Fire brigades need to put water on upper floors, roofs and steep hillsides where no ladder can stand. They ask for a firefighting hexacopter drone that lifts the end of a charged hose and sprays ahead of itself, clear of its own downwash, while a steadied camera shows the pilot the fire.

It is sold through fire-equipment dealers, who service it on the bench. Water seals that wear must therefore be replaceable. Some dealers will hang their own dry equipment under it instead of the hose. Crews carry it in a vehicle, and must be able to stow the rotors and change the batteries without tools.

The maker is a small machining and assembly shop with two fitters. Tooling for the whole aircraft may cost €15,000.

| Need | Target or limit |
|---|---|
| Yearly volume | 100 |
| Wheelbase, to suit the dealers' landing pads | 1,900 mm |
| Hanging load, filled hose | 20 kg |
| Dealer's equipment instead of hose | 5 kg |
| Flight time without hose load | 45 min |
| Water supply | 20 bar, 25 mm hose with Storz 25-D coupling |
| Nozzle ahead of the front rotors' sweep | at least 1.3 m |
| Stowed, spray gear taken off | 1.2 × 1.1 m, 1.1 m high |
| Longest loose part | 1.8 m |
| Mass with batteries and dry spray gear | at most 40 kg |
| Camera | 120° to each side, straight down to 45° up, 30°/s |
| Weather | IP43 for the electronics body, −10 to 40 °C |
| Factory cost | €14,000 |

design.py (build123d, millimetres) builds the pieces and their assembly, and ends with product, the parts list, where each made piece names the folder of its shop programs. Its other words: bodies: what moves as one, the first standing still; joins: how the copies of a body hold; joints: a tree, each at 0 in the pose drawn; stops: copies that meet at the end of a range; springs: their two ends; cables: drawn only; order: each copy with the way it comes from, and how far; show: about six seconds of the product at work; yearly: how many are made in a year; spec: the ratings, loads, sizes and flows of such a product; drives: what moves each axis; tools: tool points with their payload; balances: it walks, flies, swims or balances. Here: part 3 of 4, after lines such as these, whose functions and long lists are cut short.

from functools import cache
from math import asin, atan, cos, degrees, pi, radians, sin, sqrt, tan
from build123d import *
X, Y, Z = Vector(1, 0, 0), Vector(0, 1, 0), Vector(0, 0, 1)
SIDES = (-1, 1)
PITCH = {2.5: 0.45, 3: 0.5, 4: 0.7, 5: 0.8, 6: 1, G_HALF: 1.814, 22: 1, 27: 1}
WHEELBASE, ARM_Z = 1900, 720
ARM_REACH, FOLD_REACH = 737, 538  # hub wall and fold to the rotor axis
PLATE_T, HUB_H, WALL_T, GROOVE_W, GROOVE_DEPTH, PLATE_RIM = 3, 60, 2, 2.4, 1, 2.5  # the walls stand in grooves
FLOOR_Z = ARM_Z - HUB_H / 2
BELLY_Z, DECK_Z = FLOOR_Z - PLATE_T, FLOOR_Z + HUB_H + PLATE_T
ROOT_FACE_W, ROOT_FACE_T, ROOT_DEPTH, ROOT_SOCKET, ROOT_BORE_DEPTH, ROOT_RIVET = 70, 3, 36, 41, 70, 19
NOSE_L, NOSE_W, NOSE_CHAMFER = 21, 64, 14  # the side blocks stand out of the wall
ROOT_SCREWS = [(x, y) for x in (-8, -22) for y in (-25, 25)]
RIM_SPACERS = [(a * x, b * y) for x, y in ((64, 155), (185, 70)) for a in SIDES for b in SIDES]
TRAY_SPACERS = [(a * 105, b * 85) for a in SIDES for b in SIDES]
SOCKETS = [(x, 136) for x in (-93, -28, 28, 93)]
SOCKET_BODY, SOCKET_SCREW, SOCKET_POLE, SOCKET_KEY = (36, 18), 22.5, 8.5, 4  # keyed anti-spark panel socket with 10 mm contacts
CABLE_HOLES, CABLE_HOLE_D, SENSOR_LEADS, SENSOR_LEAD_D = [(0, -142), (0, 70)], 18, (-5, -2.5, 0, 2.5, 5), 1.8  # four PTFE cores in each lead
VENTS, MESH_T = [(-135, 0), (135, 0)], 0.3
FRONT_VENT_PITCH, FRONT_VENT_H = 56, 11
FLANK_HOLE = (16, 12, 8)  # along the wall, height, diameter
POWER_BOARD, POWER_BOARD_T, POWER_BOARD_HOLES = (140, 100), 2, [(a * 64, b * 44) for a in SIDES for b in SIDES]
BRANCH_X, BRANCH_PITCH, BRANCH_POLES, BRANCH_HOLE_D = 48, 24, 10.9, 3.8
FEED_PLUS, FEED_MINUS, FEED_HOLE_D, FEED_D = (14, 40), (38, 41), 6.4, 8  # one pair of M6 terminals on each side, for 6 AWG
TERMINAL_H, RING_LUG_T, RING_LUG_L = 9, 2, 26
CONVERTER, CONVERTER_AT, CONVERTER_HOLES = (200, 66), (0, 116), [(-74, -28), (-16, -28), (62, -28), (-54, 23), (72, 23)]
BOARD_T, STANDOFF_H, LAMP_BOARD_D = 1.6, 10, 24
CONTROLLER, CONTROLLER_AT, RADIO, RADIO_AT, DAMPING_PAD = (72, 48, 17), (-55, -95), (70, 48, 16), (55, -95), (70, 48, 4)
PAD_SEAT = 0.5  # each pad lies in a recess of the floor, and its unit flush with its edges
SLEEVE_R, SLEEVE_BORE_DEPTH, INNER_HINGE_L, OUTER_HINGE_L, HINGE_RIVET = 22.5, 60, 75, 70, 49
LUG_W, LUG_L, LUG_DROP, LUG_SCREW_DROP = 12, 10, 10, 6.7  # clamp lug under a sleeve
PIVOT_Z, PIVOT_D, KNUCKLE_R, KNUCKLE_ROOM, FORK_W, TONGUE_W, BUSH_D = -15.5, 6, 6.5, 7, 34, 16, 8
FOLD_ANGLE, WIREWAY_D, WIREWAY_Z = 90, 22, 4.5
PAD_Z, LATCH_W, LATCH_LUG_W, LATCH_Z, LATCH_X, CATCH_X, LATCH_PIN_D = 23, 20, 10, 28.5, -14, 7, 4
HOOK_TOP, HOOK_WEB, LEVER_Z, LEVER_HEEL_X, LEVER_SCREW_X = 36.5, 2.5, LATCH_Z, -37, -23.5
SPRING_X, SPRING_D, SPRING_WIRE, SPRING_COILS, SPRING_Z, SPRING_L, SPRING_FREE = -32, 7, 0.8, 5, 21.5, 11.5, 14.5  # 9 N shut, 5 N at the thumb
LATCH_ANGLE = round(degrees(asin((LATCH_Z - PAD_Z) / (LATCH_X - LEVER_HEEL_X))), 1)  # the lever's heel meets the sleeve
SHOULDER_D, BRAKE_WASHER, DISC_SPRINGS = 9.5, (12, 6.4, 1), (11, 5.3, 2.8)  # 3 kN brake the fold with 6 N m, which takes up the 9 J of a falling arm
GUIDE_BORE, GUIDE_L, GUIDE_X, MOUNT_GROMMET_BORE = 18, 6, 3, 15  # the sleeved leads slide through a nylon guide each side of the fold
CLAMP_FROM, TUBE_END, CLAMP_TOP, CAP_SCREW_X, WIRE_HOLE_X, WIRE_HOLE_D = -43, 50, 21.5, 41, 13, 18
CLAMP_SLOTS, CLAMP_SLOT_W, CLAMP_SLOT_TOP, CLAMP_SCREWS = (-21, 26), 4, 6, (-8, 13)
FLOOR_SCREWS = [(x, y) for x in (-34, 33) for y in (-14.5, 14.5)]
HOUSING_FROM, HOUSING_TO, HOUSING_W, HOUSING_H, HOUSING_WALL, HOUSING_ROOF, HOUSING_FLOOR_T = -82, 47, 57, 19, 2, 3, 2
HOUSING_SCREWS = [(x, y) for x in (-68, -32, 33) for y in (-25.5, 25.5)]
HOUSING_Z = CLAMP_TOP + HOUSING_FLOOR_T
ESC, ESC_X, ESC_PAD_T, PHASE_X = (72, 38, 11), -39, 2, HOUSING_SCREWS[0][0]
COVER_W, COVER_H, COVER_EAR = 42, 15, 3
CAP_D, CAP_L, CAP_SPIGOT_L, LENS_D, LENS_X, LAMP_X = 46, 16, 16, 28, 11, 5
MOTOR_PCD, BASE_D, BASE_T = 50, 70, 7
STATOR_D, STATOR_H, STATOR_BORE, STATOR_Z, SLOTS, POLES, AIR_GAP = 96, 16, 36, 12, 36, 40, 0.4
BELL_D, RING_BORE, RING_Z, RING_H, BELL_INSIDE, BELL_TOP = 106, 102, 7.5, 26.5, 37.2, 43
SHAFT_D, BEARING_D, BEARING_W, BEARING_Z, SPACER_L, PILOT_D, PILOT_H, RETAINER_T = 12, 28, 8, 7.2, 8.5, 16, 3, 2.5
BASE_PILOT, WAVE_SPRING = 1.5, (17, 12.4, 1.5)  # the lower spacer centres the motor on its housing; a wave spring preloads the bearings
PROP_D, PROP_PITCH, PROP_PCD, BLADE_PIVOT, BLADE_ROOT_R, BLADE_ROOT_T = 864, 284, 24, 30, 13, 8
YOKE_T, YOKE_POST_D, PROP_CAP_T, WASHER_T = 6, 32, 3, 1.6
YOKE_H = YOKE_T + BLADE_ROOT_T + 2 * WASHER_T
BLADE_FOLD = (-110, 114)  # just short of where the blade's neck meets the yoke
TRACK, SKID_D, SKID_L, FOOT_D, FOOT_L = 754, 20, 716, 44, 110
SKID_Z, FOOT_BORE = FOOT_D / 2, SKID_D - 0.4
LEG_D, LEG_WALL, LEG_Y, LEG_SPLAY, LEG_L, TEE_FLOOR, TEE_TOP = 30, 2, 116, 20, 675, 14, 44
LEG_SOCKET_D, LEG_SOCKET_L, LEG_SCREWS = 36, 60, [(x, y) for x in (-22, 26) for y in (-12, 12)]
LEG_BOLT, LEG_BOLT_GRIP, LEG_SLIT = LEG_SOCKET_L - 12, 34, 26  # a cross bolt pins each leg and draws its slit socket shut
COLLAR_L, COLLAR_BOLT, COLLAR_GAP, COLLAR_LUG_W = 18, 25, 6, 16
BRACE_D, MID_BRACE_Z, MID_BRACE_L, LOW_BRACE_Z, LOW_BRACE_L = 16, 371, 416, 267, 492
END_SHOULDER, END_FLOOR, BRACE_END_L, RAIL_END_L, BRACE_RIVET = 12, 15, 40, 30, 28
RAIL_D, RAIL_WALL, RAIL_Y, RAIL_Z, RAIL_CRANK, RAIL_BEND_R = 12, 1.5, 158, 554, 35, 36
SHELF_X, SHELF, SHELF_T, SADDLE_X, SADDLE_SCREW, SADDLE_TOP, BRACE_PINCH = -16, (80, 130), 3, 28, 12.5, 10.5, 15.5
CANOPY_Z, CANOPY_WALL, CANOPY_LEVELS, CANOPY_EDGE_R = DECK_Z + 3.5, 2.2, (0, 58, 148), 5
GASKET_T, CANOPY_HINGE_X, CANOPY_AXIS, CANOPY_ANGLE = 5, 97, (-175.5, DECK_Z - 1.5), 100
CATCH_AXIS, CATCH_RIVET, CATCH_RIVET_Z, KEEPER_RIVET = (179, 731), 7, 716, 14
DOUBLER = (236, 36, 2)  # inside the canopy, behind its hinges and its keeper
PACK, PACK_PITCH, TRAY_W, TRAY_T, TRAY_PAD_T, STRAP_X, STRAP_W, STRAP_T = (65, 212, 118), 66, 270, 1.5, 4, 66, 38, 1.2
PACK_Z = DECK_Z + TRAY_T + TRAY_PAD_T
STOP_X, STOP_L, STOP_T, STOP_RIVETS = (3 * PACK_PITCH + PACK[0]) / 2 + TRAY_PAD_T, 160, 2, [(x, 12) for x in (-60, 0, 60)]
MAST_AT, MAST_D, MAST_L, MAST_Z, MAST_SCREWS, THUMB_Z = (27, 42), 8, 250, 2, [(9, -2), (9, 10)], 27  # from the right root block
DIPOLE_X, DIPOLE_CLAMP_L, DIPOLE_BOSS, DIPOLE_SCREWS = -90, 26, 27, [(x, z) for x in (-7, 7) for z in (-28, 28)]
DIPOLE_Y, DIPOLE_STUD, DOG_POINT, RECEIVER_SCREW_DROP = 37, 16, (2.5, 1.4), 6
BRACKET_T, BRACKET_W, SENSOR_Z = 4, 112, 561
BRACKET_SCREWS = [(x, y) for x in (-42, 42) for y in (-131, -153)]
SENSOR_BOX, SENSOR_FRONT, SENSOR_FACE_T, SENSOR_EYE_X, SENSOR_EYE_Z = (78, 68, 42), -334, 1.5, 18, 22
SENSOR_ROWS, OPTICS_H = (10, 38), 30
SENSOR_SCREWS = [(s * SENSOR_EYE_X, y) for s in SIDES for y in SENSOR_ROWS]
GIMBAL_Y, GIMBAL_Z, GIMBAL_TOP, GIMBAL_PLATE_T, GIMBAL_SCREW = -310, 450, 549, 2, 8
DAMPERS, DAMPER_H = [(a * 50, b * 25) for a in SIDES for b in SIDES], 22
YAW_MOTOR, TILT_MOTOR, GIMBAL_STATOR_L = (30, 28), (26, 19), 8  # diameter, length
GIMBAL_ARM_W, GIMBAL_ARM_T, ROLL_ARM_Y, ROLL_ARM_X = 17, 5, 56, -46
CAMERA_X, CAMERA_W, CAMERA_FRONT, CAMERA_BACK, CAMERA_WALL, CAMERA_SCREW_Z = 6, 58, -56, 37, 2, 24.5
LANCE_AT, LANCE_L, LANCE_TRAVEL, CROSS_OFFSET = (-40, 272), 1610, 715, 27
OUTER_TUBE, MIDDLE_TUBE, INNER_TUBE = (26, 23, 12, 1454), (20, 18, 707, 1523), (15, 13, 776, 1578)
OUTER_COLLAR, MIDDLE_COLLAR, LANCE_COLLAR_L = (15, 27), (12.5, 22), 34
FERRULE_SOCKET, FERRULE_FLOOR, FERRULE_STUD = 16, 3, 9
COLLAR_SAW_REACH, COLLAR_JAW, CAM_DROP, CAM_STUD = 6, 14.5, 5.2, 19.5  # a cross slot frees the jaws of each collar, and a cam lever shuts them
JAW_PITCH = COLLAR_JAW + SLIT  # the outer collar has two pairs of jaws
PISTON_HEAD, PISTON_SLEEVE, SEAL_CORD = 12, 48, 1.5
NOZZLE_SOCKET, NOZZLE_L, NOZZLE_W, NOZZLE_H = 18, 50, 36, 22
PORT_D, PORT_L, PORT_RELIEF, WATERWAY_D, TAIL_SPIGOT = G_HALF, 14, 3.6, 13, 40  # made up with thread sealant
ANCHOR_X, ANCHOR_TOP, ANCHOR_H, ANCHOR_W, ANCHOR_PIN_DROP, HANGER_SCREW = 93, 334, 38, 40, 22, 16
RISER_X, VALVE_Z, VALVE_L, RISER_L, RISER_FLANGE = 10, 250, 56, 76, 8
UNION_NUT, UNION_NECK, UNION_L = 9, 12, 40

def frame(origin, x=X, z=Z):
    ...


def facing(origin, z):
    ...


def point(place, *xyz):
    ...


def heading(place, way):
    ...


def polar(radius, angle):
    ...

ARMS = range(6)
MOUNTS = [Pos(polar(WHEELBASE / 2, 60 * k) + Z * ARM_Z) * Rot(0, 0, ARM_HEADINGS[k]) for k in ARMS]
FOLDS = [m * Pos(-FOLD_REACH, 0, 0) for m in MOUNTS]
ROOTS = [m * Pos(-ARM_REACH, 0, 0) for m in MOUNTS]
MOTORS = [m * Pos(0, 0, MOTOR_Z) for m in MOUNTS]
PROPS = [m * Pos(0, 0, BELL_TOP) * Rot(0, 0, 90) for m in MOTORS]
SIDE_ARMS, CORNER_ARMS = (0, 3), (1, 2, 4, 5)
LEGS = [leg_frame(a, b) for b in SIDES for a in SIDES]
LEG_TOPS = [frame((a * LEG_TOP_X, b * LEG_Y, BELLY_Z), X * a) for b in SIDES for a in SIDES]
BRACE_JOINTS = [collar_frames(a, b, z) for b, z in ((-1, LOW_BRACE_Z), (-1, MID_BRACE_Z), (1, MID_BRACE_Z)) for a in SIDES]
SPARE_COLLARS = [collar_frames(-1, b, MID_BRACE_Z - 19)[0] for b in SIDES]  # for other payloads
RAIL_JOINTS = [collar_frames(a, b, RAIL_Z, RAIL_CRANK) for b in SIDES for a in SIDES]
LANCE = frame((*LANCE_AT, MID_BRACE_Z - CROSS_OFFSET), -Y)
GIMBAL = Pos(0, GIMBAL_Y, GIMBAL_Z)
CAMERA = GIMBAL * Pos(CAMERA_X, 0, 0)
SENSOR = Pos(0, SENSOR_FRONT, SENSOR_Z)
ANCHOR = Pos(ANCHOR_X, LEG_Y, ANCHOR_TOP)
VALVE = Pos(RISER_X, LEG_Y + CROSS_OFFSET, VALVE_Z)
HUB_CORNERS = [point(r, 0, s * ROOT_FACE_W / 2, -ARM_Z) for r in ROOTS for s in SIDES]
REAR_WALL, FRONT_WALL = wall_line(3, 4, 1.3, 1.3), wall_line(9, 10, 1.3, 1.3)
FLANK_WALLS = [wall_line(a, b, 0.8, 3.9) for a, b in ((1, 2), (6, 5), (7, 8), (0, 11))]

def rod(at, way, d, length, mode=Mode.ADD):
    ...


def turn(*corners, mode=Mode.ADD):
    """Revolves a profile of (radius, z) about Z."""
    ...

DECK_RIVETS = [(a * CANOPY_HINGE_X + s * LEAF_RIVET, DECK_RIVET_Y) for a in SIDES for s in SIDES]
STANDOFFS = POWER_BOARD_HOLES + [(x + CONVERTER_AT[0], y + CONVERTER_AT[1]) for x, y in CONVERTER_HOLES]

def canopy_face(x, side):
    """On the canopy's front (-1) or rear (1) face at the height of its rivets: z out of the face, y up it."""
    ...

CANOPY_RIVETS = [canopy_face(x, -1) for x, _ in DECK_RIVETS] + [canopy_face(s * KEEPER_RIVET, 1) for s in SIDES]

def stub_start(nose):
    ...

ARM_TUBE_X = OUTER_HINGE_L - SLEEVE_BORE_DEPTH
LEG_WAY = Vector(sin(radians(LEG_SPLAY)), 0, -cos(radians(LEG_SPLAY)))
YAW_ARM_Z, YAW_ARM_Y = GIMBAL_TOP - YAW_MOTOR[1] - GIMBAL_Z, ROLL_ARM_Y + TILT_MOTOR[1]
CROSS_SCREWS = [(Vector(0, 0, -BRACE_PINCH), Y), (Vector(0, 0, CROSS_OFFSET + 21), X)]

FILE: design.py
@cache
def make_thin_nut():
    with BuildPart() as piece:
        with BuildSketch():
            RegularPolygon(5, 6, major_radius=False)
        extrude(amount=3)
        Hole(3)
    return piece.part


@cache
def make_set_screw(d, length):
    with BuildPart() as piece:
        rod((0, 0, 0), -Z, d, length)
        with BuildSketch():
            RegularPolygon(d / 4, 6, major_radius=False)
        extrude(amount=-length / 2, mode=Mode.SUBTRACT)
    return piece.part


@cache
def make_standoff():
    with BuildPart() as piece:
        with BuildSketch():
            RegularPolygon(2.75, 6, major_radius=False)
        extrude(amount=STANDOFF_H)
        Hole(1.5)
    return piece.part


@cache
def make_rivet(d, grip):
    r, h = 0.875 * d, 0.6 * d
    with BuildPart() as piece:
        turn((0, -grip - h), (0.55 * r, -grip - h, 1.4 * h), (r, -grip), (d / 2, -grip), (d / 2, 0), (r, 0), (0.55 * r, h, 1.4 * h), (0, h))
    return piece.part


@cache
def make_dowel(d, length):
    with BuildPart() as piece:
        rod((0, 0, 0), Z, d, length)
        chamfer(piece.edges().filter_by(GeomType.CIRCLE), d / 10)
    return piece.part


# The pieces, where their copies stand, and the body that carries each

PIECES, PLACES, BODIES = {}, {}, {"frame": []}
CARBON_STOCK = "order as carbon-epoxy twill sheet or roll-wrapped tube, 70 GPa and 500 MPa at least"
LAMINATE = "phenolic laminate"
ALLOY, HARD_ALLOY, SHEET_ALLOY, STAINLESS = "aluminium 6061-T6", "aluminium 7075-T6", "aluminium 5052-H32", "stainless steel 303"
CARBON, BLACK, SILVER, RED, NYLON = "#4b4b4d plastic", "#2e2e30 anodised", "aluminium", "#d8202a anodised", "#242426 plastic"
PIN_STEEL = "alloy steel 42CrMo4"  # quenched and tempered bar, turned as sold
UPSIDE_DOWN = Rot(180, 0, 0)


def made(material, finish, **more):
    return {"material": material, "finish": finish, **more}


def bought(name, finish=None, **more):
    finish = finish or name.startswith(("ISO", "RIVET", "TAPPING")) and "stainless steel"
    return {"bought": name, **({"finish": finish} if finish else {}), **more}


def rubber(name, grams):
    return bought(name, "black rubber", material="rubber EPDM", grams=grams)


def thread(d, start, end, male=False):
    return {"male": male, "d": d, "pitch": PITCH[d], "from": list(start), "to": list(end)}


def piece(name, entry, places, body="frame"):
    """body: one name, a name with {} for the arm's number, or a list with a name for each copy."""
    PIECES[name] = entry if "bought" in entry else {"folder": name.lower().replace(" ", "_"), **entry}
    PLACES[name] = places
    for i, copy in enumerate(copies(name)):
        BODIES.setdefault(body[i] if isinstance(body, list) else body.format(i * len(ARMS) // len(places) + 1), []).append(copy)


def copies(name, share=0, of=1):
    """All copies of a piece, or one of so many equal shares of them."""
    count = len(PLACES[name]) // of
    return [f"{name}-{share * count + i + 1}" for i in range(count)]


def on(frames, *places):
    return [f * p for f in frames for p in places]


def level(points, z, turned=Rot(0, 0, 0)):
    return [Pos(x, y, z) * turned for x, y in points]


def pinch_screw(at, way, width=LUG_W):
    return facing(Vector(at) + way * (width / 2), way)


def lug_screw(x, radius=SLEEVE_R):
    return pinch_screw((x, 0, -radius - LUG_SCREW_DROP), Y)


def flanks(x):
    return [facing((x, s * SLEEVE_R, 0), Y * s) for s in SIDES]


def wall_place(line):
    run = (line[1] - line[0]).normalized()
    return frame(line[0] + Z * (FLOOR_Z - GROOVE_DEPTH), run, run.cross(Z))


def wall_face(line, along, height):
    """On a wall's inner face, z toward the middle of the hub."""
    at = wall_place(line) * Pos(along, height, 0)
    return at * Rot(0, 180 * (heading(at, Z).dot(line[0]) > 0), 0) * Pos(0, 0, WALL_T / 2)


def root_mouth(k):
    return FOLD_REACH - ARM_REACH + ROOT_SOCKET + NOSE_L * (k in SIDE_ARMS)


SIDE_FOLDS = [FOLDS[k] for k in SIDE_ARMS]
FLANK_HOLES = [wall_face(line, *FLANK_HOLE[:2]) for line in FLANK_WALLS]
BOARD_Z = FLOOR_Z + STANDOFF_H
POWER_Z = BOARD_Z + POWER_BOARD_T
BRANCHES = [frame((s * BRANCH_X, row * BRANCH_PITCH, POWER_Z), X * s) for s, row in ((1, 0), (1, 1), (-1, 1), (-1, 0), (-1, -1), (1, -1))]
BATTERY_SOCKETS = [frame((x, y, DECK_Z), X if x > 0 else -X) for x, y in SOCKETS]  # each has its minus pole outboard
FEED_POLES = [Vector(s * x, SOCKETS[0][1]) for s in SIDES for x in (SOCKETS[2][0] - SOCKET_POLE, SOCKETS[3][0] + SOCKET_POLE)]
FEEDS = [frame(at + Z * POWER_Z, pole - at) for at, pole in zip([Vector(s * x, y) for s in SIDES for x, y in (FEED_PLUS, FEED_MINUS)], FEED_POLES)]
CANOPY = Pos(0, 0, CANOPY_Z)
CANOPY_HINGES = [Pos(s * CANOPY_HINGE_X, *CANOPY_AXIS) for s in SIDES]
BLADES = on(PROPS, *[Rot(0, 0, a) * Pos(BLADE_PIVOT, 0, (YOKE_T + YOKE_H) / 2) for a in (0, 180)])
BLADE_BODIES = [f"blade {k + 1}{side}" for k in ARMS for side in "ab"]
HANDS = {hand: [i for i in range(len(BLADES)) if (-1) ** (i // 2) == hand] for hand in SIDES}
MOTOR_SCREWS, PROP_SCREWS = ([tuple(polar(pcd / 2, 45 + 90 * i))[:2] for i in range(4)] for pcd in (MOTOR_PCD, PROP_PCD))
BEARINGS = on(MOTORS, Pos(0, 0, BEARING_Z), Pos(0, 0, BEARING_Z + BEARING_W + SPACER_L))
SHELF_AT = Pos(SHELF_X, -LEG_Y, LOW_BRACE_Z)
MAST = ROOTS[0] * Pos(*MAST_AT, 0)
DIPOLES = on(SIDE_FOLDS, Pos(DIPOLE_X, 0, 0))
GIMBAL_PLATE = Pos(0, GIMBAL_Y, GIMBAL_TOP)
DAMPER_FEET = on([Pos(0, GIMBAL_Y, 0)], *level(DAMPERS, SENSOR_Z - BRACKET_T - DAMPER_H))
YAW, ROLL, TILT = GIMBAL_PLATE * frame((0, 0, 0), Y, -Z), GIMBAL * frame((0, YAW_ARM_Y, 0), Z, -Y), GIMBAL * frame((ROLL_ARM_X, 0, 0), Y, X)
GIMBAL_ROTORS = [(YAW, YAW_MOTOR[1]), (ROLL * Rot(0, 0, 90), TILT_MOTOR[1]), (TILT, TILT_MOTOR[1] + 1)]
CROSS_CLAMPS = [Pos(LANCE_AT[0], s * LEG_Y, MID_BRACE_Z) * Rot(0, 180, 0) for s in SIDES] + [frame((RISER_X, LEG_Y, MID_BRACE_Z), -X, Y)]
OUTER_COLLAR_AT, MIDDLE_COLLAR_AT = (LANCE * Pos(stage[3] + FERRULE_FLOOR, 0, 0) for stage in (OUTER_TUBE, MIDDLE_TUBE))
# The outer collar's front lever slants down, clear of the rear one's stud
CAM_LEVERS = [at * frame((LANCE_COLLAR_L + jaw * JAW_PITCH - LUG_L / 2, s * LUG_W / 2, -size[0] - CAM_DROP), way, Y * s)
              for at, size, jaw, s, way in ((OUTER_COLLAR_AT, OUTER_COLLAR, 0, -1, -X), (OUTER_COLLAR_AT, OUTER_COLLAR, 1, 1, -X - Z),
                                            (MIDDLE_COLLAR_AT, MIDDLE_COLLAR, 0, -1, -X))]
PORT = [thread(PORT_D, (0, 0, -PORT_L), (0, 0, -PORT_RELIEF), True)]
RISER, LANCE_TAIL, COUPLING = VALVE * Pos(0, 0, VALVE_L), LANCE * facing((0, 0, 0), X), VALVE * UPSIDE_DOWN
RISER_TOP = RISER_L + RISER_FLANGE


def on_lance(x):
    return [LANCE * frame((x, 0, 0), Y, X)]


def ferrule_thread(size):
    return [thread(size[1], (0, 0, FERRULE_FLOOR + 2), (0, 0, FERRULE_FLOOR + FERRULE_STUD), True)]


def collar_thread(size):
    return [thread(size[1], (0, 0, 0), (FERRULE_STUD + 1, 0, 0))]


def gimbal_motor(size, grams, z0, z1):
    name = f"brushless gimbal motor {size[0]} x {size[1]}, 12 V, 0.4 A, 0.8 A peak, with hollow shaft, eight-way slip ring, magnetic encoder and driver"
    return bought(name, BLACK, grams=grams, threads=[thread(2.5, (s * GIMBAL_SCREW, 0, z0), (s * GIMBAL_SCREW, 0, z1)) for s in SIDES])


piece("Lower plate", made(LAMINATE, CARBON), [Pos(0, 0, BELLY_Z)])
piece("Upper plate", made(LAMINATE, CARBON), [Pos(0, 0, DECK_Z - PLATE_T)])
piece("Front wall", made(LAMINATE, CARBON), [wall_place(FRONT_WALL)])
piece("Rear wall", made(LAMINATE, CARBON), [wall_place(REAR_WALL)])
piece("Flank wall", made(LAMINATE, CARBON), [wall_place(line) for line in FLANK_WALLS])
piece("Corner root block", made(ALLOY, BLACK), [ROOTS[k] for k in CORNER_ARMS])
piece("Side root block", made(ALLOY, BLACK), [ROOTS[k] for k in SIDE_ARMS])
piece("Lower root screw, thread lock", bought("ISO4762 M4x10"), on(ROOTS, *level(ROOT_SCREWS, BELLY_Z - ARM_Z, UPSIDE_DOWN)))
piece("Upper root screw, thread lock", bought("ISO4762 M4x10"), on(ROOTS, *level(ROOT_SCREWS, DECK_Z - ARM_Z)))
piece("Hub spacer", made(ALLOY, BLACK), level(RIM_SPACERS + TRAY_SPACERS, FLOOR_Z))
piece("Lower spacer screw, thread lock", bought("ISO7380 M3x8"), level(RIM_SPACERS + TRAY_SPACERS + STANDOFFS, BELLY_Z, UPSIDE_DOWN))
piece("Upper spacer screw, thread lock", bought("ISO7380 M3x10"), level(RIM_SPACERS, DECK_Z) + level(TRAY_SPACERS, DECK_Z + TRAY_T))
LARGE_GROMMET, SMALL_GROMMET = rubber("rubber membrane grommet for an 18 mm hole in 3 mm sheet",
                                      1), rubber("rubber membrane grommet for an 8 mm hole in 2 mm sheet", 0.3)
piece("Sensor lead grommet", LARGE_GROMMET, level(CABLE_HOLES[:1], BELLY_Z))
piece("Valve lead grommet", LARGE_GROMMET, level(CABLE_HOLES[1:], BELLY_Z))
piece("Mast lead grommet", SMALL_GROMMET, on(FLANK_HOLES[:1], Pos(0, 0, -WALL_T)))
piece("Blind grommet", SMALL_GROMMET, on(FLANK_HOLES[1:], Pos(0, 0, -WALL_T)))
MESH = "self-adhesive polyester vent mesh, 0.5 mm openings, "  # air passes it; drawn as a plain sheet
piece("Floor mesh", bought(MESH + "66 x 124", "black fabric", material="fabric", grams=1), level(VENTS, FLOOR_Z))
piece("Front mesh", bought(MESH + "72 x 19", "black fabric", material="fabric", grams=0.2),
      [wall_face(FRONT_WALL, (FRONT_WALL[1] - FRONT_WALL[0]).length / 2, FRONT_VENT_H)])
piece("Lead grip", made("rubber EPDM", "black rubber"), on(ROOTS, frame((-ROOT_DEPTH, 0, 0), Y, X)))
piece("Standoff", bought("hexagon spacer M3 x 10, tapped through", "brass", grams=1.5, threads=[thread(3, (0, 0, 0), (0, 0, STANDOFF_H))]),
      level(STANDOFFS, FLOOR_Z))
piece("Power board", made("FR4", "green plastic"), [Pos(0, 0, BOARD_Z)])
piece("Arm socket", bought("XT90 board socket, horizontal, 45 A, 90 A peak", "#e8b820 plastic", grams=9), BRANCHES)
piece("Arm plug", bought("XT90 cable plug, 45 A, 90 A peak", "#e8b820 plastic", grams=8), BRANCHES)
piece("Feed terminal", bought("solder-in tinned brass power terminal M6, 250 A", "brass", material="brass C360", grams=8,
                              threads=[thread(6, (0, 0, TERMINAL_H), (0, 0, 0.3))]), FEEDS)
piece("Feed lug", bought("tinned copper ring lug 16 mm2 M6", "nickel", material="copper", grams=7), on(FEEDS, Pos(0, 0, TERMINAL_H)))
piece("Feed screw, thread lock", bought("ISO7380 M6x10"), on(FEEDS, Pos(0, 0, TERMINAL_H + RING_LUG_T)))
piece("Converter board", made("FR4", "green plastic"), [Pos(*CONVERTER_AT, BOARD_Z)])
piece("Board screw, thread lock", bought("ISO7380 M3x6"), level(STANDOFFS[:4], BOARD_Z + POWER_BOARD_T) + level(STANDOFFS[4:], BOARD_Z + BOARD_T))
piece("Damping pad", made("foam", "black foam"), level([CONTROLLER_AT, RADIO_AT], FLOOR_Z - PAD_SEAT))
piece("Flight controller", bought("flight controller 5 V 4 W with gyroscopes, accelerometers and barometer", BLACK, grams=90),
      level([CONTROLLER_AT], FLOOR_Z - PAD_SEAT + DAMPING_PAD[2]))
piece("Radio", bought("radio and video link 2.4 and 5.8 GHz, 12 V 10 W, with Ethernet and analogue video inputs and its own fan", BLACK, grams=110),
      level([RADIO_AT], FLOOR_Z - PAD_SEAT + DAMPING_PAD[2]))

piece("Battery tray", made(SHEET_ALLOY, BLACK), [Pos(0, 0, DECK_Z)])

piece("Tray pad", made("foam", "black foam"), [Pos(0, 0, DECK_Z + TRAY_T)])
piece("Tray stop", made(SHEET_ALLOY, BLACK), [frame((s * STOP_X, 0, DECK_Z), Y * -s) for s in SIDES])
piece("Stop rivet", bought("RIVET 3x5"), on(PLACES["Tray stop"], *level(STOP_RIVETS, STOP_T)))
piece("Stop pad", made("foam", "black foam"), on(PLACES["Tray stop"], frame((0, 0, 19), X, -Y)))
piece("Battery", bought("high-energy lithium-polymer battery 6S 22.8 V 42 Ah, 240 A peak, with management board, protection and thermistor", "#30343a plastic", grams=3600),
      level([((i - 1.5) * PACK_PITCH, 0) for i in range(4)], PACK_Z))
piece("Battery strap", bought("hook-and-loop webbing strap 38 x 600", "black fabric", material="fabric", grams=20, flexible=True),
      level([(s * STRAP_X, 0) for s in SIDES], DECK_Z))
piece("Battery socket", bought("keyed battery panel socket with 10 mm contacts, 180 A, 300 A peak", NYLON, grams=36,
                               threads=[thread(3, (s * SOCKET_SCREW, 0, 0), (s * SOCKET_SCREW, 0, 5)) for s in SIDES]), BATTERY_SOCKETS)
piece("Socket screw, thread lock", bought("ISO7380 M3x8"), level([(x + s * SOCKET_SCREW, y) for x, y in SOCKETS for s in SIDES], DECK_Z - PLATE_T, UPSIDE_DOWN))
piece("Battery plug", bought("keyed anti-spark battery plug with 10 mm contacts, 180 A, 300 A peak", NYLON, grams=32), BATTERY_SOCKETS)

HINGE_UNIT, CATCH_UNIT = "stainless friction torque hinge 37 mm, 0.8 N m, with a stop at 100 degrees", "stainless over-centre draw latch 24 mm"
piece("Canopy", made("ASA", "#ee1420 paint"), [CANOPY], "canopy")
piece("Canopy doubler", made(SHEET_ALLOY, BLACK), [CANOPY * canopy_face(0, s) * Pos(0, 0, -CANOPY_WALL - DOUBLER[2]) for s in SIDES], "canopy")
piece("Canopy gasket", made("foam", "black foam"), [Pos(0, 0, DECK_Z)])
piece("Deck leaf", bought(HINGE_UNIT, "stainless steel", grams=9), CANOPY_HINGES)
piece("Canopy leaf", bought(HINGE_UNIT, "stainless steel", grams=7), CANOPY_HINGES, "canopy")
piece("Deck rivet", bought("RIVET 3x4"), level(DECK_RIVETS, DECK_Z + 1))
# The canopy's and the catch's rivets are blind rivets, set from outside: drawn solid
piece("Canopy rivet", bought("RIVET 3x5.2"), [CANOPY * at * Pos(0, 0, 1) for at in CANOPY_RIVETS], "canopy")
piece("Catch keeper", bought("stainless keeper for a draw latch", "stainless steel", grams=5), [Pos((CANOPY * canopy_face(0, 1)).position)], "canopy")
piece("Catch base", bought(CATCH_UNIT, "stainless steel", grams=9), [Pos(0, *CATCH_AXIS)])
piece("Catch lever", bought(CATCH_UNIT, "stainless steel", grams=12), [Pos(0, *CATCH_AXIS)], "canopy catch")
piece("Catch rivet", bought("RIVET 3x3"), [facing((s * CATCH_RIVET, HUB_CORNERS[3].Y + 1, CATCH_RIVET_Z), Y) for s in SIDES])

piece("Corner stub tube", made(LAMINATE, CARBON), [FOLDS[k] * Pos(stub_start(0), 0, 0) for k in CORNER_ARMS])
piece("Side stub tube", made(LAMINATE, CARBON), on(SIDE_FOLDS, Pos(stub_start(NOSE_L), 0, 0)))
piece("Inner hinge", made(HARD_ALLOY, BLACK), FOLDS)
piece("Stub clamp screw, thread lock", bought("ISO4762 M3x12"), [FOLDS[k] * lug_screw(x) for k in ARMS
        for x in (root_mouth(k) - LUG_L / 2, LUG_L / 2 - INNER_HINGE_L)])
# Stub and arm rivets are blind rivets, set from outside: drawn solid
piece("Stub rivet", bought("RIVET 4x4.85"), [FOLDS[k] * at for k in ARMS for at in flanks(root_mouth(k) - ROOT_RIVET) + flanks(-HINGE_RIVET)])
piece("Hinge pin", made(PIN_STEEL, "nickel", threads=[thread(5, (0, 0, FORK_W), (0, 0, FORK_W + 10), True)]), on(FOLDS, frame((0, FORK_W / 2, PIVOT_Z), X, -Y)))
piece("Brake washer", bought("fabric-phenolic friction washer 6.4 x 12 x 1", "#6a4a2a plastic", material="phenolic laminate", grams=0.1),
      on(FOLDS, facing((0, -TONGUE_W / 2, PIVOT_Z), -Y)))
piece("Hinge disc springs", bought("two stainless conical spring washers DIN 6796 M5 in series, 3.1 high when free", "stainless steel", grams=1.4),
      on(FOLDS, facing((0, -FORK_W / 2, PIVOT_Z), -Y)))
piece("Hinge nut", bought("ISO7040 M5"), on(PLACES["Hinge disc springs"], Pos(0, 0, DISC_SPRINGS[2])))
DOWEL = bought("hardened stainless dowel pin 4 m6 x 20 to ISO 8734", "stainless steel", material="stainless steel 420", grams=2)
piece("Latch pivot", DOWEL, on(FOLDS, facing((LATCH_X, -LATCH_W / 2, LATCH_Z), Y)))
piece("Latch spring", made("stainless steel 304", "stainless steel"), on(FOLDS, Pos(SPRING_X, 0, SPRING_Z)))
piece("Latch hook", made(HARD_ALLOY, BLACK), FOLDS, "latch {}")
piece("Latch lever", made(HARD_ALLOY, RED), FOLDS, "latch {}")
piece("Lever screw, thread lock", bought("ISO7380 M3x6"), on(FOLDS, Pos(LEVER_SCREW_X, 0, HOOK_TOP)), "latch {}")
piece("Outer hinge", made(HARD_ALLOY, BLACK), FOLDS, "arm {}")
piece("Fold guide", bought("nylon cable bush 22 x 18 x 6", NYLON, material="PA6", grams=0.8),
      on(FOLDS, *[facing((s * GUIDE_X, 0, WIREWAY_Z), X * s) for s in SIDES]), [body for k in ARMS for body in ("frame", f"arm {k + 1}")])
piece("Hinge bush", made("phosphor bronze", "phosphor bronze"), on(FOLDS, *[facing((0, s * TONGUE_W / 2, PIVOT_Z), Y * -s) for s in SIDES]), "arm {}")
piece("Catch pin", DOWEL, on(FOLDS, facing((CATCH_X, -LATCH_W / 2, LATCH_Z), Y)), "arm {}")
piece("Arm tube", made(LAMINATE, CARBON), on(FOLDS, Pos(ARM_TUBE_X, 0, 0)), "arm {}")
piece("Arm rivet", bought("RIVET 4x4.85"), on(FOLDS, *flanks(HINGE_RIVET)), "arm {}")
piece("Arm clamp screw, thread lock", bought("ISO4762 M3x12"), on(FOLDS, lug_screw(OUTER_HINGE_L - LUG_L / 2),
        *[lug_screw(FOLD_REACH + x) for x in CLAMP_SCREWS]), "arm {}")

piece("Motor clamp", made(ALLOY, SILVER), MOUNTS, "arm {}")
piece("Housing floor", made(SHEET_ALLOY, SILVER), on(MOUNTS, Pos(0, 0, CLAMP_TOP)), "arm {}")
piece("Floor screw, thread lock", bought("ISO7380 M3x8"), on(MOUNTS, *level(FLOOR_SCREWS, HOUSING_Z)), "arm {}")
piece("Mount grommet", rubber("rubber cable grommet 18 x 15 x 6", 0.6), on(MOUNTS, Pos(WIRE_HOLE_X, 0, HOUSING_Z - GUIDE_L)), "arm {}")
piece("Thermal pad", bought("self-adhesive thermal pad 68 x 22 x 2", "grey rubber", grams=6), on(MOUNTS, Pos(ESC_X, 0, HOUSING_Z)), "arm {}")
piece("Speed controller", bought("potted sensorless speed controller (ESC) 100 A, 6 to 12 cells, with a 12 V lamp output", NYLON, grams=85),
      on(MOUNTS, Pos(ESC_X, 0, HOUSING_Z + ESC_PAD_T)), "arm {}")
piece("Controller housing", made(ALLOY, SILVER), on(MOUNTS, Pos(0, 0, HOUSING_Z)), "arm {}")
piece("Housing screw, thread lock", bought("ISO7380 M3x8"), on(MOUNTS, *level(HOUSING_SCREWS, CLAMP_TOP, UPSIDE_DOWN)), "arm {}")
piece("Phase plug", bought("rubber-moulded three-pole motor plug with 5.5 mm contacts and sealing flange, 100 A", "black rubber", grams=12),
      on(MOTORS, Pos(PHASE_X, 0, 0)), "arm {}")
piece("Phase lead cover", made("PA12", "#d8d8da plastic"), on(MOTORS, Pos(PHASE_X, 0, 0)), "arm {}")
piece("Cover screw, thread lock", bought("ISO7380 M3x8"), on(MOTORS, *level(HOUSING_SCREWS[:2], COVER_EAR)), "arm {}")
piece("End cap", made(ALLOY, SILVER), on(MOUNTS, Pos(TUBE_END, 0, 0)), "arm {}")
piece("End cap screw, thread lock", bought("ISO7380 M3x10"), on(MOUNTS, *flanks(CAP_SCREW_X)), "arm {}")
piece("Lamp board", made("FR4", "white plastic"), on(MOUNTS, facing((TUBE_END + LAMP_X, 0, 0), X)), "arm {}")
piece("Lamp lens", made("acrylic", "clear"), on(MOUNTS, facing((TUBE_END + LENS_X, 0, 0), X)), "arm {}")

MOTOR_KIT = "frameless outrunner brushless motor 9616, 110 rpm/V, 45.6 V 80 A"
piece("Motor base", made(ALLOY, SILVER), MOTORS, "arm {}")
piece("Motor screw, thread lock", bought("ISO7380 M4x10"), on(MOTORS, *level(MOTOR_SCREWS, -HOUSING_ROOF, UPSIDE_DOWN)), "arm {}")
piece("Stator", bought(MOTOR_KIT, "copper", grams=400), on(MOTORS, Pos(0, 0, STATOR_Z)), "arm {}")
# Sealed bearings; balls, cage and seals are drawn as part of the outer ring
piece("Bearing outer ring", bought("BEARING 6001"), BEARINGS, "arm {}")
piece("Bearing spacer", made(ALLOY, "aluminium"), on(MOTORS, Pos(0, 0, -BASE_PILOT), Pos(0, 0, BEARING_Z + BEARING_W)), "arm {}")
piece("Bearing inner ring", bought("BEARING 6001"), BEARINGS, "rotor {}")
piece("Wave spring", bought("stainless wave spring washer 12.4 x 17, 3 high when free, 50 N at 1.5", "stainless steel", grams=0.5),
      on(BEARINGS[1::2], Pos(0, 0, BEARING_W)), "rotor {}")
piece("Shaft spacer", made(STAINLESS, "stainless steel"), on(PLACES["Wave spring"], Pos(0, 0, WAVE_SPRING[2])), "rotor {}")
piece("Motor shaft", made(STAINLESS, "stainless steel"), MOTORS, "rotor {}")
piece("Shaft retainer", made(STAINLESS, "stainless steel"), on(MOTORS, Pos(0, 0, BEARING_Z - RETAINER_T)), "rotor {}")
piece("Retainer screw, thread lock", bought("ISO7380 M5x12"), on(MOTORS, Pos(0, 0, BEARING_Z - RETAINER_T) * UPSIDE_DOWN), "rotor {}")
piece("Motor bell", made(HARD_ALLOY, BLACK), MOTORS, "rotor {}")
piece("Flux ring", made("mild steel S235", "#5a5a5c paint"), on(MOTORS, Pos(0, 0, RING_Z)), "rotor {}")
piece("Magnet ring", bought(MOTOR_KIT, "nickel", grams=85), on(MOTORS, Pos(0, 0, STATOR_Z - 0.5)), "rotor {}")
piece("Propeller yoke", made(HARD_ALLOY, BLACK), PROPS, "rotor {}")
piece("Blade pin", made(PIN_STEEL, "nickel"), on(PROPS, *level([(BLADE_PIVOT, 0), (-BLADE_PIVOT, 0)], 0)), "rotor {}")
piece("Propeller cap", made(HARD_ALLOY, BLACK), on(PROPS, Pos(0, 0, YOKE_H)), "rotor {}")
piece("Yoke screw, thread lock", bought("ISO7380 M4x25"), on(PROPS, *level(PROP_SCREWS, YOKE_H + PROP_CAP_T)), "rotor {}")
piece("Pivot screw, thread lock", bought("stainless flanged button head screw M5 x 8 to ISO 7380-2", "stainless steel", grams=2.5,
        threads=[thread(5, (0, 0, 0), (0, 0, -8), True)]), on(PLACES["Blade pin"], Pos(0, 0, YOKE_H + PROP_CAP_T)), "rotor {}")
piece("Friction washer", bought("NYLON M8"), on(BLADES, Pos(0, 0, -BLADE_ROOT_T / 2 - WASHER_T), Pos(0, 0, BLADE_ROOT_T / 2)), "rotor {}")
BLADE = "carbon folding propeller blade 34 x 11.2 inches, "
piece("Propeller blade CCW", bought(BLADE + "anticlockwise", "#77777a plastic", grams=65), [BLADES[i] for i in HANDS[1]], [BLADE_BODIES[i] for i in HANDS[1]])
piece("Propeller blade CW", bought(BLADE + "clockwise", "#77777a plastic", grams=65), [BLADES[i] for i in HANDS[-1]], [BLADE_BODIES[i] for i in HANDS[-1]])

piece("Leg socket", made(ALLOY, BLACK), LEG_TOPS)
piece("Leg screw, thread lock", bought("ISO4762 M4x10"), on(LEG_TOPS, *level(LEG_SCREWS, PLATE_T)))
piece("Leg", made(LAMINATE, CARBON), on(LEGS, frame((0, 0, TEE_FLOOR), Z, X)))
piece("Skid tee", made(ALLOY, BLACK), LEGS)
piece("Skid", made(LAMINATE, CARBON), [frame((s * TRACK / 2, -SKID_L / 2, SKID_Z), Y) for s in SIDES])
piece("Foot", made("rubber EPDM", "#48484a rubber"), [facing((a * TRACK / 2, b * (SKID_L / 2 - FOOT_L), SKID_Z), Y * b) for b in SIDES for a in SIDES])
piece("Leg collar", made(ALLOY, BLACK), [collar for collar, _ in BRACE_JOINTS + RAIL_JOINTS] + SPARE_COLLARS)
piece("Collar screw, thread lock", bought("ISO7380 M4x16"), on(PLACES["Leg collar"], pinch_screw((COLLAR_BOLT, 0, 0), Y, COLLAR_LUG_W)))
LEG_BOLTS = [point(top, *LEG_WAY * LEG_BOLT) for top in LEG_TOPS] + [at.position for at in [collar for collar, _ in BRACE_JOINTS] + SPARE_COLLARS]
piece("Leg bolt", bought("ISO7380 M4x40"), [facing(at - Y * LEG_BOLT_GRIP / 2, -Y) for at in LEG_BOLTS])
piece("Leg nut", bought("ISO10511 M4"), [facing(at + Y * LEG_BOLT_GRIP / 2, Y) for at in LEG_BOLTS])
piece("Brace end", made(ALLOY, BLACK), [end for _, end in BRACE_JOINTS])
piece("Brace rivet", bought("RIVET 3x20"), on(PLACES["Brace end"], facing((BRACE_D / 2 + 2, 0, BRACE_RIVET), X)))
piece("Low brace", made(LAMINATE, CARBON), [Pos(-LOW_BRACE_L / 2, -LEG_Y, LOW_BRACE_Z)])
piece("Middle brace", made(LAMINATE, CARBON), [Pos(-MID_BRACE_L / 2, s * LEG_Y, MID_BRACE_Z) for s in SIDES])
piece("Rail end", made(ALLOY, BLACK), [end for _, end in RAIL_JOINTS])
piece("Payload rail", made("aluminium 6061-T4", BLACK), [frame((0, s * RAIL_Y, RAIL_Z), X * s) for s in SIDES])
piece("Payload shelf", made(LAMINATE, CARBON), [SHELF_AT * Pos(0, 0, SADDLE_TOP)])
piece("Shelf saddle", made(ALLOY, BLACK), [SHELF_AT * Pos(s * SADDLE_X, 0, 0) for s in SIDES])
piece("Shelf screw, thread lock", bought("ISO7380 M3x8"), on(PLACES["Shelf saddle"], *level([(0, s * SADDLE_SCREW) for s in SIDES], SADDLE_TOP + SHELF_T)))
piece("Saddle clamp screw, thread lock", bought("ISO4762 M3x12"), on(PLACES["Shelf saddle"], pinch_screw((0, 0, -BRACE_PINCH), Y)))

piece("Mast foot", made(ALLOY, BLACK), ROOTS[:1])
piece("Mast foot screw, thread lock", bought("ISO7380 M3x10"), on(ROOTS[:1], *[facing((x, NOSE_W / 2 + 5, z), Y) for x, z in MAST_SCREWS]))
piece("Mast", made(LAMINATE, CARBON), [MAST * frame((0, 0, MAST_Z), Z, X)])
piece("Thumb screw", bought("knurled thumb screw M4 x 6 with dog point and nylon patch", "blackened steel", grams=5, threads=[thread(4, (0, 0, 0), (0, 0, -6), True)]),
      [MAST * facing((MAST_D / 2 + 6, 0, THUMB_Z), X)])
piece("Satellite receiver", bought("GNSS receiver with compass, 5 V, 62 mm", "#4a4a4c plastic", grams=45,
                                   threads=[thread(3, (7, 0, -RECEIVER_SCREW_DROP), (MAST_D / 2, 0, -RECEIVER_SCREW_DROP))]), [MAST * Pos(0, 0, MAST_Z + MAST_L)])
piece("Receiver screw", bought("ISO4026 M3x4"), on(PLACES["Satellite receiver"], facing((6.7, 0, -RECEIVER_SCREW_DROP), X)))
piece("Antenna clamp", made(ALLOY, BLACK), DIPOLES)
piece("Antenna clamp cap", made(ALLOY, BLACK), on(DIPOLES, UPSIDE_DOWN))
piece("Antenna clamp screw, thread lock", bought("ISO4762 M3x12"), on(DIPOLES, *[pinch_screw((x, 0, z), -Y) for x, z in DIPOLE_SCREWS]))
piece("Dipole", bought("dipole antenna 2.4 and 5.8 GHz with elbow, hollow M6 stud and a coaxial lead with a 4 mm MMCX plug", NYLON, grams=22,
                       threads=[thread(6, (0, -6.5, 0), (0, -DIPOLE_STUD, 0), True)]), on(DIPOLES, Pos(0, DIPOLE_Y, 0)))
piece("Dipole nut", bought("ISO4035 M6"), on(DIPOLES, facing((0, DIPOLE_BOSS, 0), Y)))

piece("Sensor bracket", made(SHEET_ALLOY, BLACK), [Pos(0, 0, 0)])
piece("Bracket screw", bought("ISO4762 M4x14"), level(BRACKET_SCREWS, BELLY_Z - BRACKET_T, UPSIDE_DOWN))
piece("Bracket nut", bought("ISO10511 M4"), level(BRACKET_SCREWS, FLOOR_Z))
piece("Bracket grommet", rubber("rubber sealing insert 10 x 4 for two leads", 0.3), [Pos(0, GIMBAL_Y, SENSOR_Z - BRACKET_T)])
piece("Sensor housing", made("PA12", NYLON), [SENSOR])
piece("Sensor box grommet", rubber("rubber membrane grommet for an 18 mm hole in 2 mm sheet", 1), [SENSOR * frame((0, SENSOR_BOX[1], SENSOR_EYE_Z), X, -Y)])
piece("Sensor screw, thread lock", bought("ISO7380 M3x14"), on([SENSOR], *level(SENSOR_SCREWS, -BRACKET_T, UPSIDE_DOWN)))
piece("Sensor face", made(SHEET_ALLOY, SILVER), [SENSOR * frame((0, 0, 0), X, -Y)])
OPTICS_THREADS = [thread(3, (0, -OPTICS_H / 2, -row), (0, 5 - OPTICS_H / 2, -row)) for row in SENSOR_ROWS]
piece("Rangefinder", bought("laser rangefinder module 180 m, 12 V 2 W", NYLON, grams=70, threads=OPTICS_THREADS),
      [SENSOR * frame((-SENSOR_EYE_X, 0, SENSOR_EYE_Z), X, -Y)])
piece("Aiming camera", bought("low-light aiming camera module, 12 V 1 W", NYLON, grams=35, threads=OPTICS_THREADS),
      [SENSOR * frame((SENSOR_EYE_X, 0, SENSOR_EYE_Z), X, -Y)])
piece("Damper", bought("rubber vibration damper 15 x 22 with M3 stud and socket", "black rubber", grams=5,
                       threads=[thread(3, (0, 0, 0), (0, 0, 6)), thread(3, (0, 0, DAMPER_H), (0, 0, DAMPER_H + 10), True)]), DAMPER_FEET)
piece("Damper nut", bought("ISO10511 M3"), on(DAMPER_FEET, Pos(0, 0, DAMPER_H + BRACKET_T)))
piece("Damper screw, thread lock", bought("ISO7380 M3x6"), on(DAMPER_FEET, Pos(0, 0, -GIMBAL_PLATE_T) * UPSIDE_DOWN))
piece("Gimbal plate", made(SHEET_ALLOY, BLACK), [GIMBAL_PLATE * Rot(0, 0, 90)])
piece("Yaw motor stator", gimbal_motor(YAW_MOTOR, 35, 0, 5), [YAW])
piece("Yaw motor rotor", gimbal_motor(YAW_MOTOR, 25, YAW_MOTOR[1], YAW_MOTOR[1] - 4.6), [YAW], "gimbal yoke")
piece("Tilt motor stator", gimbal_motor(TILT_MOTOR, 22, 0, 5), [ROLL, TILT], ["gimbal yoke", "gimbal cradle"])
piece("Tilt motor rotor", gimbal_motor(TILT_MOTOR, 16, TILT_MOTOR[1], TILT_MOTOR[1] - 4.6), [at for at, _ in GIMBAL_ROTORS[1:]], ["gimbal cradle", "camera"])
piece("Yaw motor screw, thread lock", bought("ISO7380 M2.5x6"), on([YAW], *level([(s * GIMBAL_SCREW, 0) for s in SIDES], -GIMBAL_PLATE_T, UPSIDE_DOWN)))
piece("Tilt motor screw, thread lock", bought("ISO7380 M2.5x8"), on([ROLL, TILT], *level([(s * GIMBAL_SCREW, 0) for s in SIDES], -GIMBAL_ARM_T, UPSIDE_DOWN)),
      2 * ["gimbal yoke"] + 2 * ["gimbal cradle"])
HUB_SCREWS = [at * Pos(s * GIMBAL_SCREW, 0, z + GIMBAL_ARM_T) for at, z in GIMBAL_ROTORS for s in SIDES]
piece("Gimbal hub screw, thread lock", bought("ISO7380 M2.5x8"), HUB_SCREWS[:4], 2 * ["gimbal yoke"] + 2 * ["gimbal cradle"])
piece("Camera hub screw, thread lock", bought("ISO7380 M2.5x10"), HUB_SCREWS[4:], "camera")
piece("Yaw arm", made(ALLOY, BLACK), [GIMBAL], "gimbal yoke")
piece("Roll arm", made(ALLOY, BLACK), [GIMBAL], "gimbal cradle")
piece("Gimbal grommet", rubber("rubber cable grommet 5 x 3.8 x 5", 0.1), on([ROLL, TILT], UPSIDE_DOWN) + [YAW * Pos(0, 0, YAW_MOTOR[1])],
      ["gimbal yoke", "gimbal cradle", "gimbal yoke"])
piece("Camera shell", made("PA12", NYLON), [CAMERA], "camera")
piece("Camera back", made("PA12", NYLON), [CAMERA * Pos(0, CAMERA_BACK, 0)], "camera")
piece("Camera side cap", made("PA12", NYLON), [CAMERA * facing((CAMERA_W / 2, 0, 0), X)], "camera")
piece("Camera block", bought("4K camera block with 30x zoom and Ethernet video, 12 V 5 W", "#55555a plastic", grams=175,
                             threads=[thread(2.5, (s * 14, CAMERA_BACK, 0), (s * 14, CAMERA_BACK - 6, 0)) for s in SIDES]), [CAMERA], "camera")
piece("Camera window", bought("coated glass window 37.4 x 1.5", "clear", material="glass", grams=4), [CAMERA * facing((0, CAMERA_FRONT + 2.5, 0), -Y)], "camera")
piece("Camera block screw, thread lock", bought("ISO7380 M2.5x6"), [CAMERA * facing((s * 14, CAMERA_BACK + CAMERA_WALL, 0), Y) for s in SIDES], "camera")
piece("Camera back screw", bought("TAPPING 2.2x9.5"), [CAMERA * facing((0, CAMERA_BACK + CAMERA_WALL, s * CAMERA_SCREW_Z), Y) for s in SIDES], "camera")

piece("Cross clamp", made(ALLOY, BLACK), CROSS_CLAMPS)
piece("Cross clamp screw, thread lock", bought("ISO4762 M3x12"), on(CROSS_CLAMPS, *[pinch_screw(*screw) for screw in CROSS_SCREWS]))
piece("Outer lance tube", made(LAMINATE, CARBON), [LANCE * Pos(OUTER_TUBE[2], 0, 0)])
piece("Lance tail", made(ALLOY, BLACK, threads=PORT), [LANCE_TAIL])
piece("Outer lance ferrule", made(ALLOY, BLACK, threads=ferrule_thread(OUTER_COLLAR)), on_lance(OUTER_TUBE[3]))
piece("Outer lance collar", made(ALLOY, BLACK, threads=collar_thread(OUTER_COLLAR)), [OUTER_COLLAR_AT])
piece("Middle lance tube", made(LAMINATE, CARBON), [LANCE * Pos(MIDDLE_TUBE[2], 0, 0)], "middle stage")
piece("Middle piston", made(ALLOY, SILVER), on_lance(MIDDLE_TUBE[2]), "middle stage")
piece("Middle seal, EPDM", bought("ORING 20.5x1.5"), on_lance(MIDDLE_TUBE[2] - PISTON_HEAD / 2), "middle stage")
piece("Middle lance ferrule", made(ALLOY, BLACK, threads=ferrule_thread(MIDDLE_COLLAR)), on_lance(MIDDLE_TUBE[3]), "middle stage")
piece("Middle lance collar", made(ALLOY, BLACK, threads=collar_thread(MIDDLE_COLLAR)), [MIDDLE_COLLAR_AT], "middle stage")
piece("Cam lever", bought("quick-release cam lever 60 mm with stainless M5 stud, 3 kN", BLACK, grams=16, threads=[thread(5, (0, 0, -6), (0, 0, -CAM_STUD), True)]),
      CAM_LEVERS, ["frame", "frame", "middle stage"])
piece("Cam lever nut", bought("ISO7040 M5"), on(CAM_LEVERS, Pos(0, 0, -LUG_W) * UPSIDE_DOWN), ["frame", "frame", "middle stage"])
piece("Inner lance tube", made(LAMINATE, CARBON), [LANCE * Pos(INNER_TUBE[2], 0, 0)], "inner stage")
piece("Inner piston", made(ALLOY, SILVER), on_lance(INNER_TUBE[2]), "inner stage")
piece("Inner seal, EPDM", bought("ORING 15.5x1.5"), on_lance(INNER_TUBE[2] - PISTON_HEAD / 2), "inner stage")
piece("Nozzle", made(ALLOY, BLACK), on_lance(LANCE_L - NOZZLE_L), "inner stage")
piece("Anchor hanger", made(ALLOY, BLACK), [Pos(ANCHOR_X, LEG_Y, MID_BRACE_Z)])
piece("Hanger clamp screw, thread lock", bought("ISO4762 M3x12"), on(PLACES["Anchor hanger"], pinch_screw((0, 0, BRACE_PINCH), Y)))
piece("Anchor screw, thread lock", bought("ISO4762 M4x12"), on([ANCHOR], *level([(s * HANGER_SCREW, 0) for s in SIDES], 5)))
piece("Anchor block", made(ALLOY, "#77777a anodised"), [ANCHOR])
piece("Eye bolt", bought("stainless eye bolt M6 x 50 with nylon patch", "stainless steel", grams=21, threads=[thread(6, (0, 0, -38), (0, 0, -50), True)]),
      [ANCHOR * frame((25, 0, -ANCHOR_PIN_DROP), Z, X)])
piece("Riser", made(ALLOY, BLACK, threads=PORT + [thread(PORT_D, (0, 0, RISER_TOP + PORT_L), (0, 0, RISER_TOP + PORT_RELIEF), True)]), [RISER])
VALVE_PORTS = [thread(PORT_D, (0, 0, 0), (0, 0, PORT_L + 2)), thread(PORT_D, (0, 0, VALVE_L), (0, 0, VALVE_L - PORT_L - 2))]
# Closing in 5 s, the valve stops 100 m of hose at 1.5 m/s with about 0.6 bar of surge.
piece("Water valve", bought("motorised stainless ball valve G1/2, 40 bar, 12 V 6 W, 5 s stroke, two-wire, shuts when switched off", NYLON, grams=380,
                            threads=VALVE_PORTS), [VALVE])
piece("Supply coupling", bought("aluminium Storz 25-D fire hose coupling with G1/2 stud, 40 bar", BLACK, grams=80, threads=PORT), [COUPLING])
piece("Hose strap", bought("white polyester webbing hose strap 46 mm with sewn eye and cuff, 5 kN", "#e4e4de fabric", material="fabric", grams=35), [Pos(0, 0, 0)])
piece("Lance hose", bought("red braided EPDM hose DN16 to EN 854 2TE, 50 bar", "#c81428 rubber", material="rubber EPDM", grams=200), [Pos(LANCE.position)])
piece("Hose union", bought("stainless crimp hose end DN16 with G1/2 swivel nut", "stainless steel", grams=85, threads=[thread(PORT_D, (0, 0, -UNION_NUT), (0, 0, 0))]),
      [LANCE_TAIL * Pos(0, 0, -PORT_L) * UPSIDE_DOWN, RISER * Pos(0, 0, RISER_TOP + PORT_L)])


# Joins


def join(first, second, how):
    """Pairs the copies of two pieces in turn; the more numerous are shared out evenly."""
    a, b = (copies(name) if isinstance(name, str) else name for name in (first, second))
    count = max(len(a), len(b))
    return [[a[i * len(a) // count], b[i * len(b) // count], how] for i in range(count)]


STUBS, ROOT_BLOCKS = ([f"Side {name}-{SIDE_ARMS.index(k) + 1}" if k in SIDE_ARMS else f"Corner {name}-{CORNER_ARMS.index(k) + 1}" for k in ARMS]
                      for name in ("stub tube", "root block"))
WALLS, BRACES = copies("Front wall") + copies("Rear wall") + copies("Flank wall"), copies("Low brace") + copies("Middle brace")

JOINS = [pair for row in [
    (WALLS, "Lower plate", "glue"), ("Damping pad", "Lower plate", "glue"), (["Flight controller-1", "Radio-1"], "Damping pad", "glue"),
    ("Floor mesh", "Lower plate", "glue"), ("Front mesh", "Front wall", "glue"), ("Lead grip", ROOT_BLOCKS, "press"),
    ("Tray pad", "Battery tray", "glue"), ("Stop pad", "Tray stop", "glue"),
    ("Battery strap", "Battery tray", "tie"), ("Battery strap", "Battery", "tie"),  # pulled tight and closed by hook and loop
    ("Battery plug", "Battery socket", "press"), ("Arm plug", "Arm socket", "press"),  # held by their sprung contacts and pulled by hand
    ("Arm socket", "Power board", "solder"), ("Feed terminal", "Power board", "solder"),
    ("Canopy gasket", "Upper plate", "glue"), ("Canopy doubler", "Canopy", "glue"),  # both on elastic tape, whose thickness is left out
    (STUBS, ROOT_BLOCKS, "glue"), (STUBS, "Inner hinge", "glue"), ("Arm tube", "Outer hinge", "glue"), ("Motor clamp", "Arm tube", "clamp"),
    (copies("Fold guide")[::2], "Inner hinge", "press"), (copies("Fold guide")[1::2], "Outer hinge", "press"),
    ("Mount grommet", "Motor clamp", "press"), ("Bracket grommet", "Sensor bracket", "press"), ("Gimbal grommet", ["Yaw arm-1", "Roll arm-1", "Yaw arm-1"], "press"),
    ("Hinge bush", "Outer hinge", "press"), ("Catch pin", "Outer hinge", "glue"), ("Latch pivot", "Inner hinge", "glue"),
    ("Hinge nut", "Hinge pin", "glue"),  # high-strength thread lock, so the play at the pin's flat cannot walk the nut off the brake's springs
    ("Thermal pad", "Housing floor", "glue"), ("Speed controller", "Thermal pad", "glue"),
    ("Lamp board", "End cap", "glue"), ("Lamp lens", "End cap", "glue"),
    ("Stator", "Motor base", "glue"), ("Bearing outer ring", "Motor base", "glue"), ("Bearing spacer", "Motor base", "glue"),
    ("Motor shaft", "Motor bell", "press"),
    ("Flux ring", "Motor bell", "glue"), ("Magnet ring", "Flux ring", "glue"), ("Blade pin", "Propeller yoke", "press"),
    ("Leg socket", "Leg", "clamp"), ("Leg", "Skid tee", "glue"), (2 * copies("Skid"), "Skid tee", "glue"), ("Foot", 2 * copies("Skid"), "press"),
    ("Leg collar", [f"Leg-{n}" for n in (1, 2, 1, 2, 3, 4, 1, 2, 3, 4, 1, 3)], "clamp"), (BRACES, "Brace end", "glue"), ("Payload rail", "Rail end", "glue"),
    ("Shelf saddle", "Low brace", "clamp"), ("Satellite receiver", "Mast", "glue"), ("Antenna clamp", "Side stub tube", "clamp"),
    ("Antenna clamp cap", "Side stub tube", "clamp"),
    ("Sensor face", "Sensor housing", "glue"), (["Camera window-1", "Camera side cap-1"], "Camera shell", "glue"),
    ("Cross clamp", ["Middle brace-1", "Middle brace-2", "Middle brace-2"], "clamp"),
    ("Cross clamp", ["Outer lance tube-1", "Outer lance tube-1", "Riser-1"], "clamp"),
    ("Anchor hanger", ["Middle brace-2"], "clamp"), (["Lance tail-1", "Outer lance ferrule-1"], "Outer lance tube", "glue"),
    (["Middle piston-1", "Middle lance ferrule-1"], "Middle lance tube", "glue"), (["Inner piston-1", "Nozzle-1"], "Inner lance tube", "glue"),
    ("Hose union", "Lance hose", "crimp"), ("Hose strap", ["Eye bolt-1", "Supply coupling-1"], "tie"),
] for pair in join(*row)]


# Joints and drives


def hinge(name, carrier, moves, place, axis, **more):
    return {"name": name, "type": "hinge", "on": carrier, "moves": moves, "at": list(place.position), "axis": list(heading(place, axis)), **more}


def stowed(k, angle=90):
    """Both blades of a rotor swung in along their arm."""
    return {f"blade {k + 1}a fold": angle * (-1) ** k, f"blade {k + 1}b fold": -angle * (-1) ** k}


JOINTS, STOPS, SPRINGS, DRIVES = [], [], [], []
for k in ARMS:
    n, fold = k + 1, FOLDS[k]
    JOINTS += [
        hinge(f"latch {n}", "frame", f"latch {n}", fold * Pos(LATCH_X, 0, LATCH_Z), -Y, range=[0, LATCH_ANGLE]),
        hinge(f"fold {n}", "frame", f"arm {n}", fold * Pos(0, 0, PIVOT_Z), Y, range=[0, FOLD_ANGLE], after={**stowed(k), f"latch {n}": LATCH_ANGLE},
              holds_by=[f"Latch hook-{n}", f"Catch pin-{n}"]),
        hinge(f"rotor {n}", f"arm {n}", f"rotor {n}", PROPS[k], Z * (-1) ** k),
        *[hinge(BLADE_BODIES[i] + " fold", f"rotor {n}", BLADE_BODIES[i], BLADES[i], Z * (-1) ** k, range=list(BLADE_FOLD),
                holds_by=[f"Friction washer-{2 * i + 2}", BODIES[BLADE_BODIES[i]][0]]) for i in (2 * k, 2 * k + 1)],
    ]
    STOPS += [{"joint": f"fold {n}", "at": at, "between": [f"Outer hinge-{n}", f"Inner hinge-{n}"]} for at in (0, FOLD_ANGLE)]
    STOPS += [{"joint": f"latch {n}", "at": 0, "between": [f"Latch hook-{n}", f"Catch pin-{n}"]},
              {"joint": f"latch {n}", "at": LATCH_ANGLE, "between": [f"Latch lever-{n}", f"Inner hinge-{n}"]}]
    SPRINGS.append({"copy": f"Latch spring-{n}", "from": ["frame", list(point(fold, SPRING_X, 0, SPRING_Z))],
                    "to": [f"latch {n}", list(point(fold, SPRING_X, 0, SPRING_Z + SPRING_L))]})
    DRIVES.append({"joint": f"rotor {n}", "by": [f"Stator-{n}", f"Magnet ring-{n}"], "rated": 3.5, "peak": 7, "speed": 30000,
                   "brake": False})  # 0.087 N m/A at 40 and 80 A
JOINTS += [
    hinge("gimbal yaw", "frame", "gimbal yoke", GIMBAL, Z, range=[-150, 150]),
    hinge("gimbal roll", "gimbal yoke", "gimbal cradle", GIMBAL, -Y, range=[-10, 10]),
    hinge("gimbal pitch", "gimbal cradle", "camera", GIMBAL, -X, range=[-110, 60]),
    # The catch is a lever and a loop that draw the canopy down over centre: one link here
    hinge("canopy catch", "frame", "canopy catch", Pos(0, *CATCH_AXIS), -X, range=[0, 90], holds_by=["Catch base-1", "Catch lever-1"]),
    # The hinges' friction brakes the canopy; wide open it leans past centre on their stops.
    hinge("canopy", "frame", "canopy", Pos(0, *CANOPY_AXIS), X, range=[0, CANOPY_ANGLE], after={"canopy catch": 90}, holds_by=["Deck leaf-1", "Canopy leaf-1"]),
]
# Each stage of the lance is drawn out by hand and clamped by cam levers: wet, 3 kN hold 940 N each. 20 bar push the larger stage, which has two, out with 830 N at most.
for name, carrier, stage, outside, front in (("lance 1", "frame", "Middle", "Outer", "Middle lance ferrule-1"),
        ("lance 2", "middle stage", "Inner", "Middle", "Nozzle-1")):
    collar = f"{outside} lance collar-1"
    JOINTS.append({"name": name, "type": "slide", "on": carrier, "moves": f"{stage.lower()} stage", "at": list(PLACES[f"{outside} lance collar"][0].position),
                   "axis": [0, -1, 0],
                   "range": [0, LANCE_TRAVEL], "holds_by": [collar, f"{stage} lance tube-1"]})
    STOPS += [{"joint": name, "at": 0, "between": [front, collar]}, {"joint": name, "at": LANCE_TRAVEL, "between": [f"{stage} piston-1", collar]}]
STOPS.append({"joint": "canopy", "at": CANOPY_ANGLE, "between": ["Canopy leaf-1", "Deck leaf-1"]})
DRIVES += [
    {"joint": "gimbal yaw", "by": ["Yaw motor stator-1", "Yaw motor rotor-1"], "rated": 0.06, "peak": 0.12, "speed": 30, "brake": False},
    {"joint": "gimbal roll", "by": ["Tilt motor stator-1", "Tilt motor rotor-1"], "rated": 0.04, "peak": 0.08, "speed": 30, "brake": False},
    {"joint": "gimbal pitch", "by": ["Tilt motor stator-2", "Tilt motor rotor-2"], "rated": 0.04, "peak": 0.08, "speed": 30, "brake": False},
]


# Order of assembly


def put(names, way=Z, travel=30):
    """Steps for a piece or a list of copies, each coming from that way in its own coordinates."""
    steps = {}
    for copy in copies(names) if isinstance(names, str) else names:
        name, _, number = copy.rpartition("-")
        steps.setdefault(tuple(round(v, 6) + 0 for v in heading(PLACES[name][int(number) - 1], way)), []).append(copy)
    return [{"put": together, "from": list(source), "travel": travel} for source, together in steps.items()]


def unit(name, way, travel, *steps):
    """A group that is built aside and then comes from that way."""
    return [{"group": name, "steps": [step for some in steps for step in some]}, {"put": ["@" + name], "from": list(way), "travel": travel}]
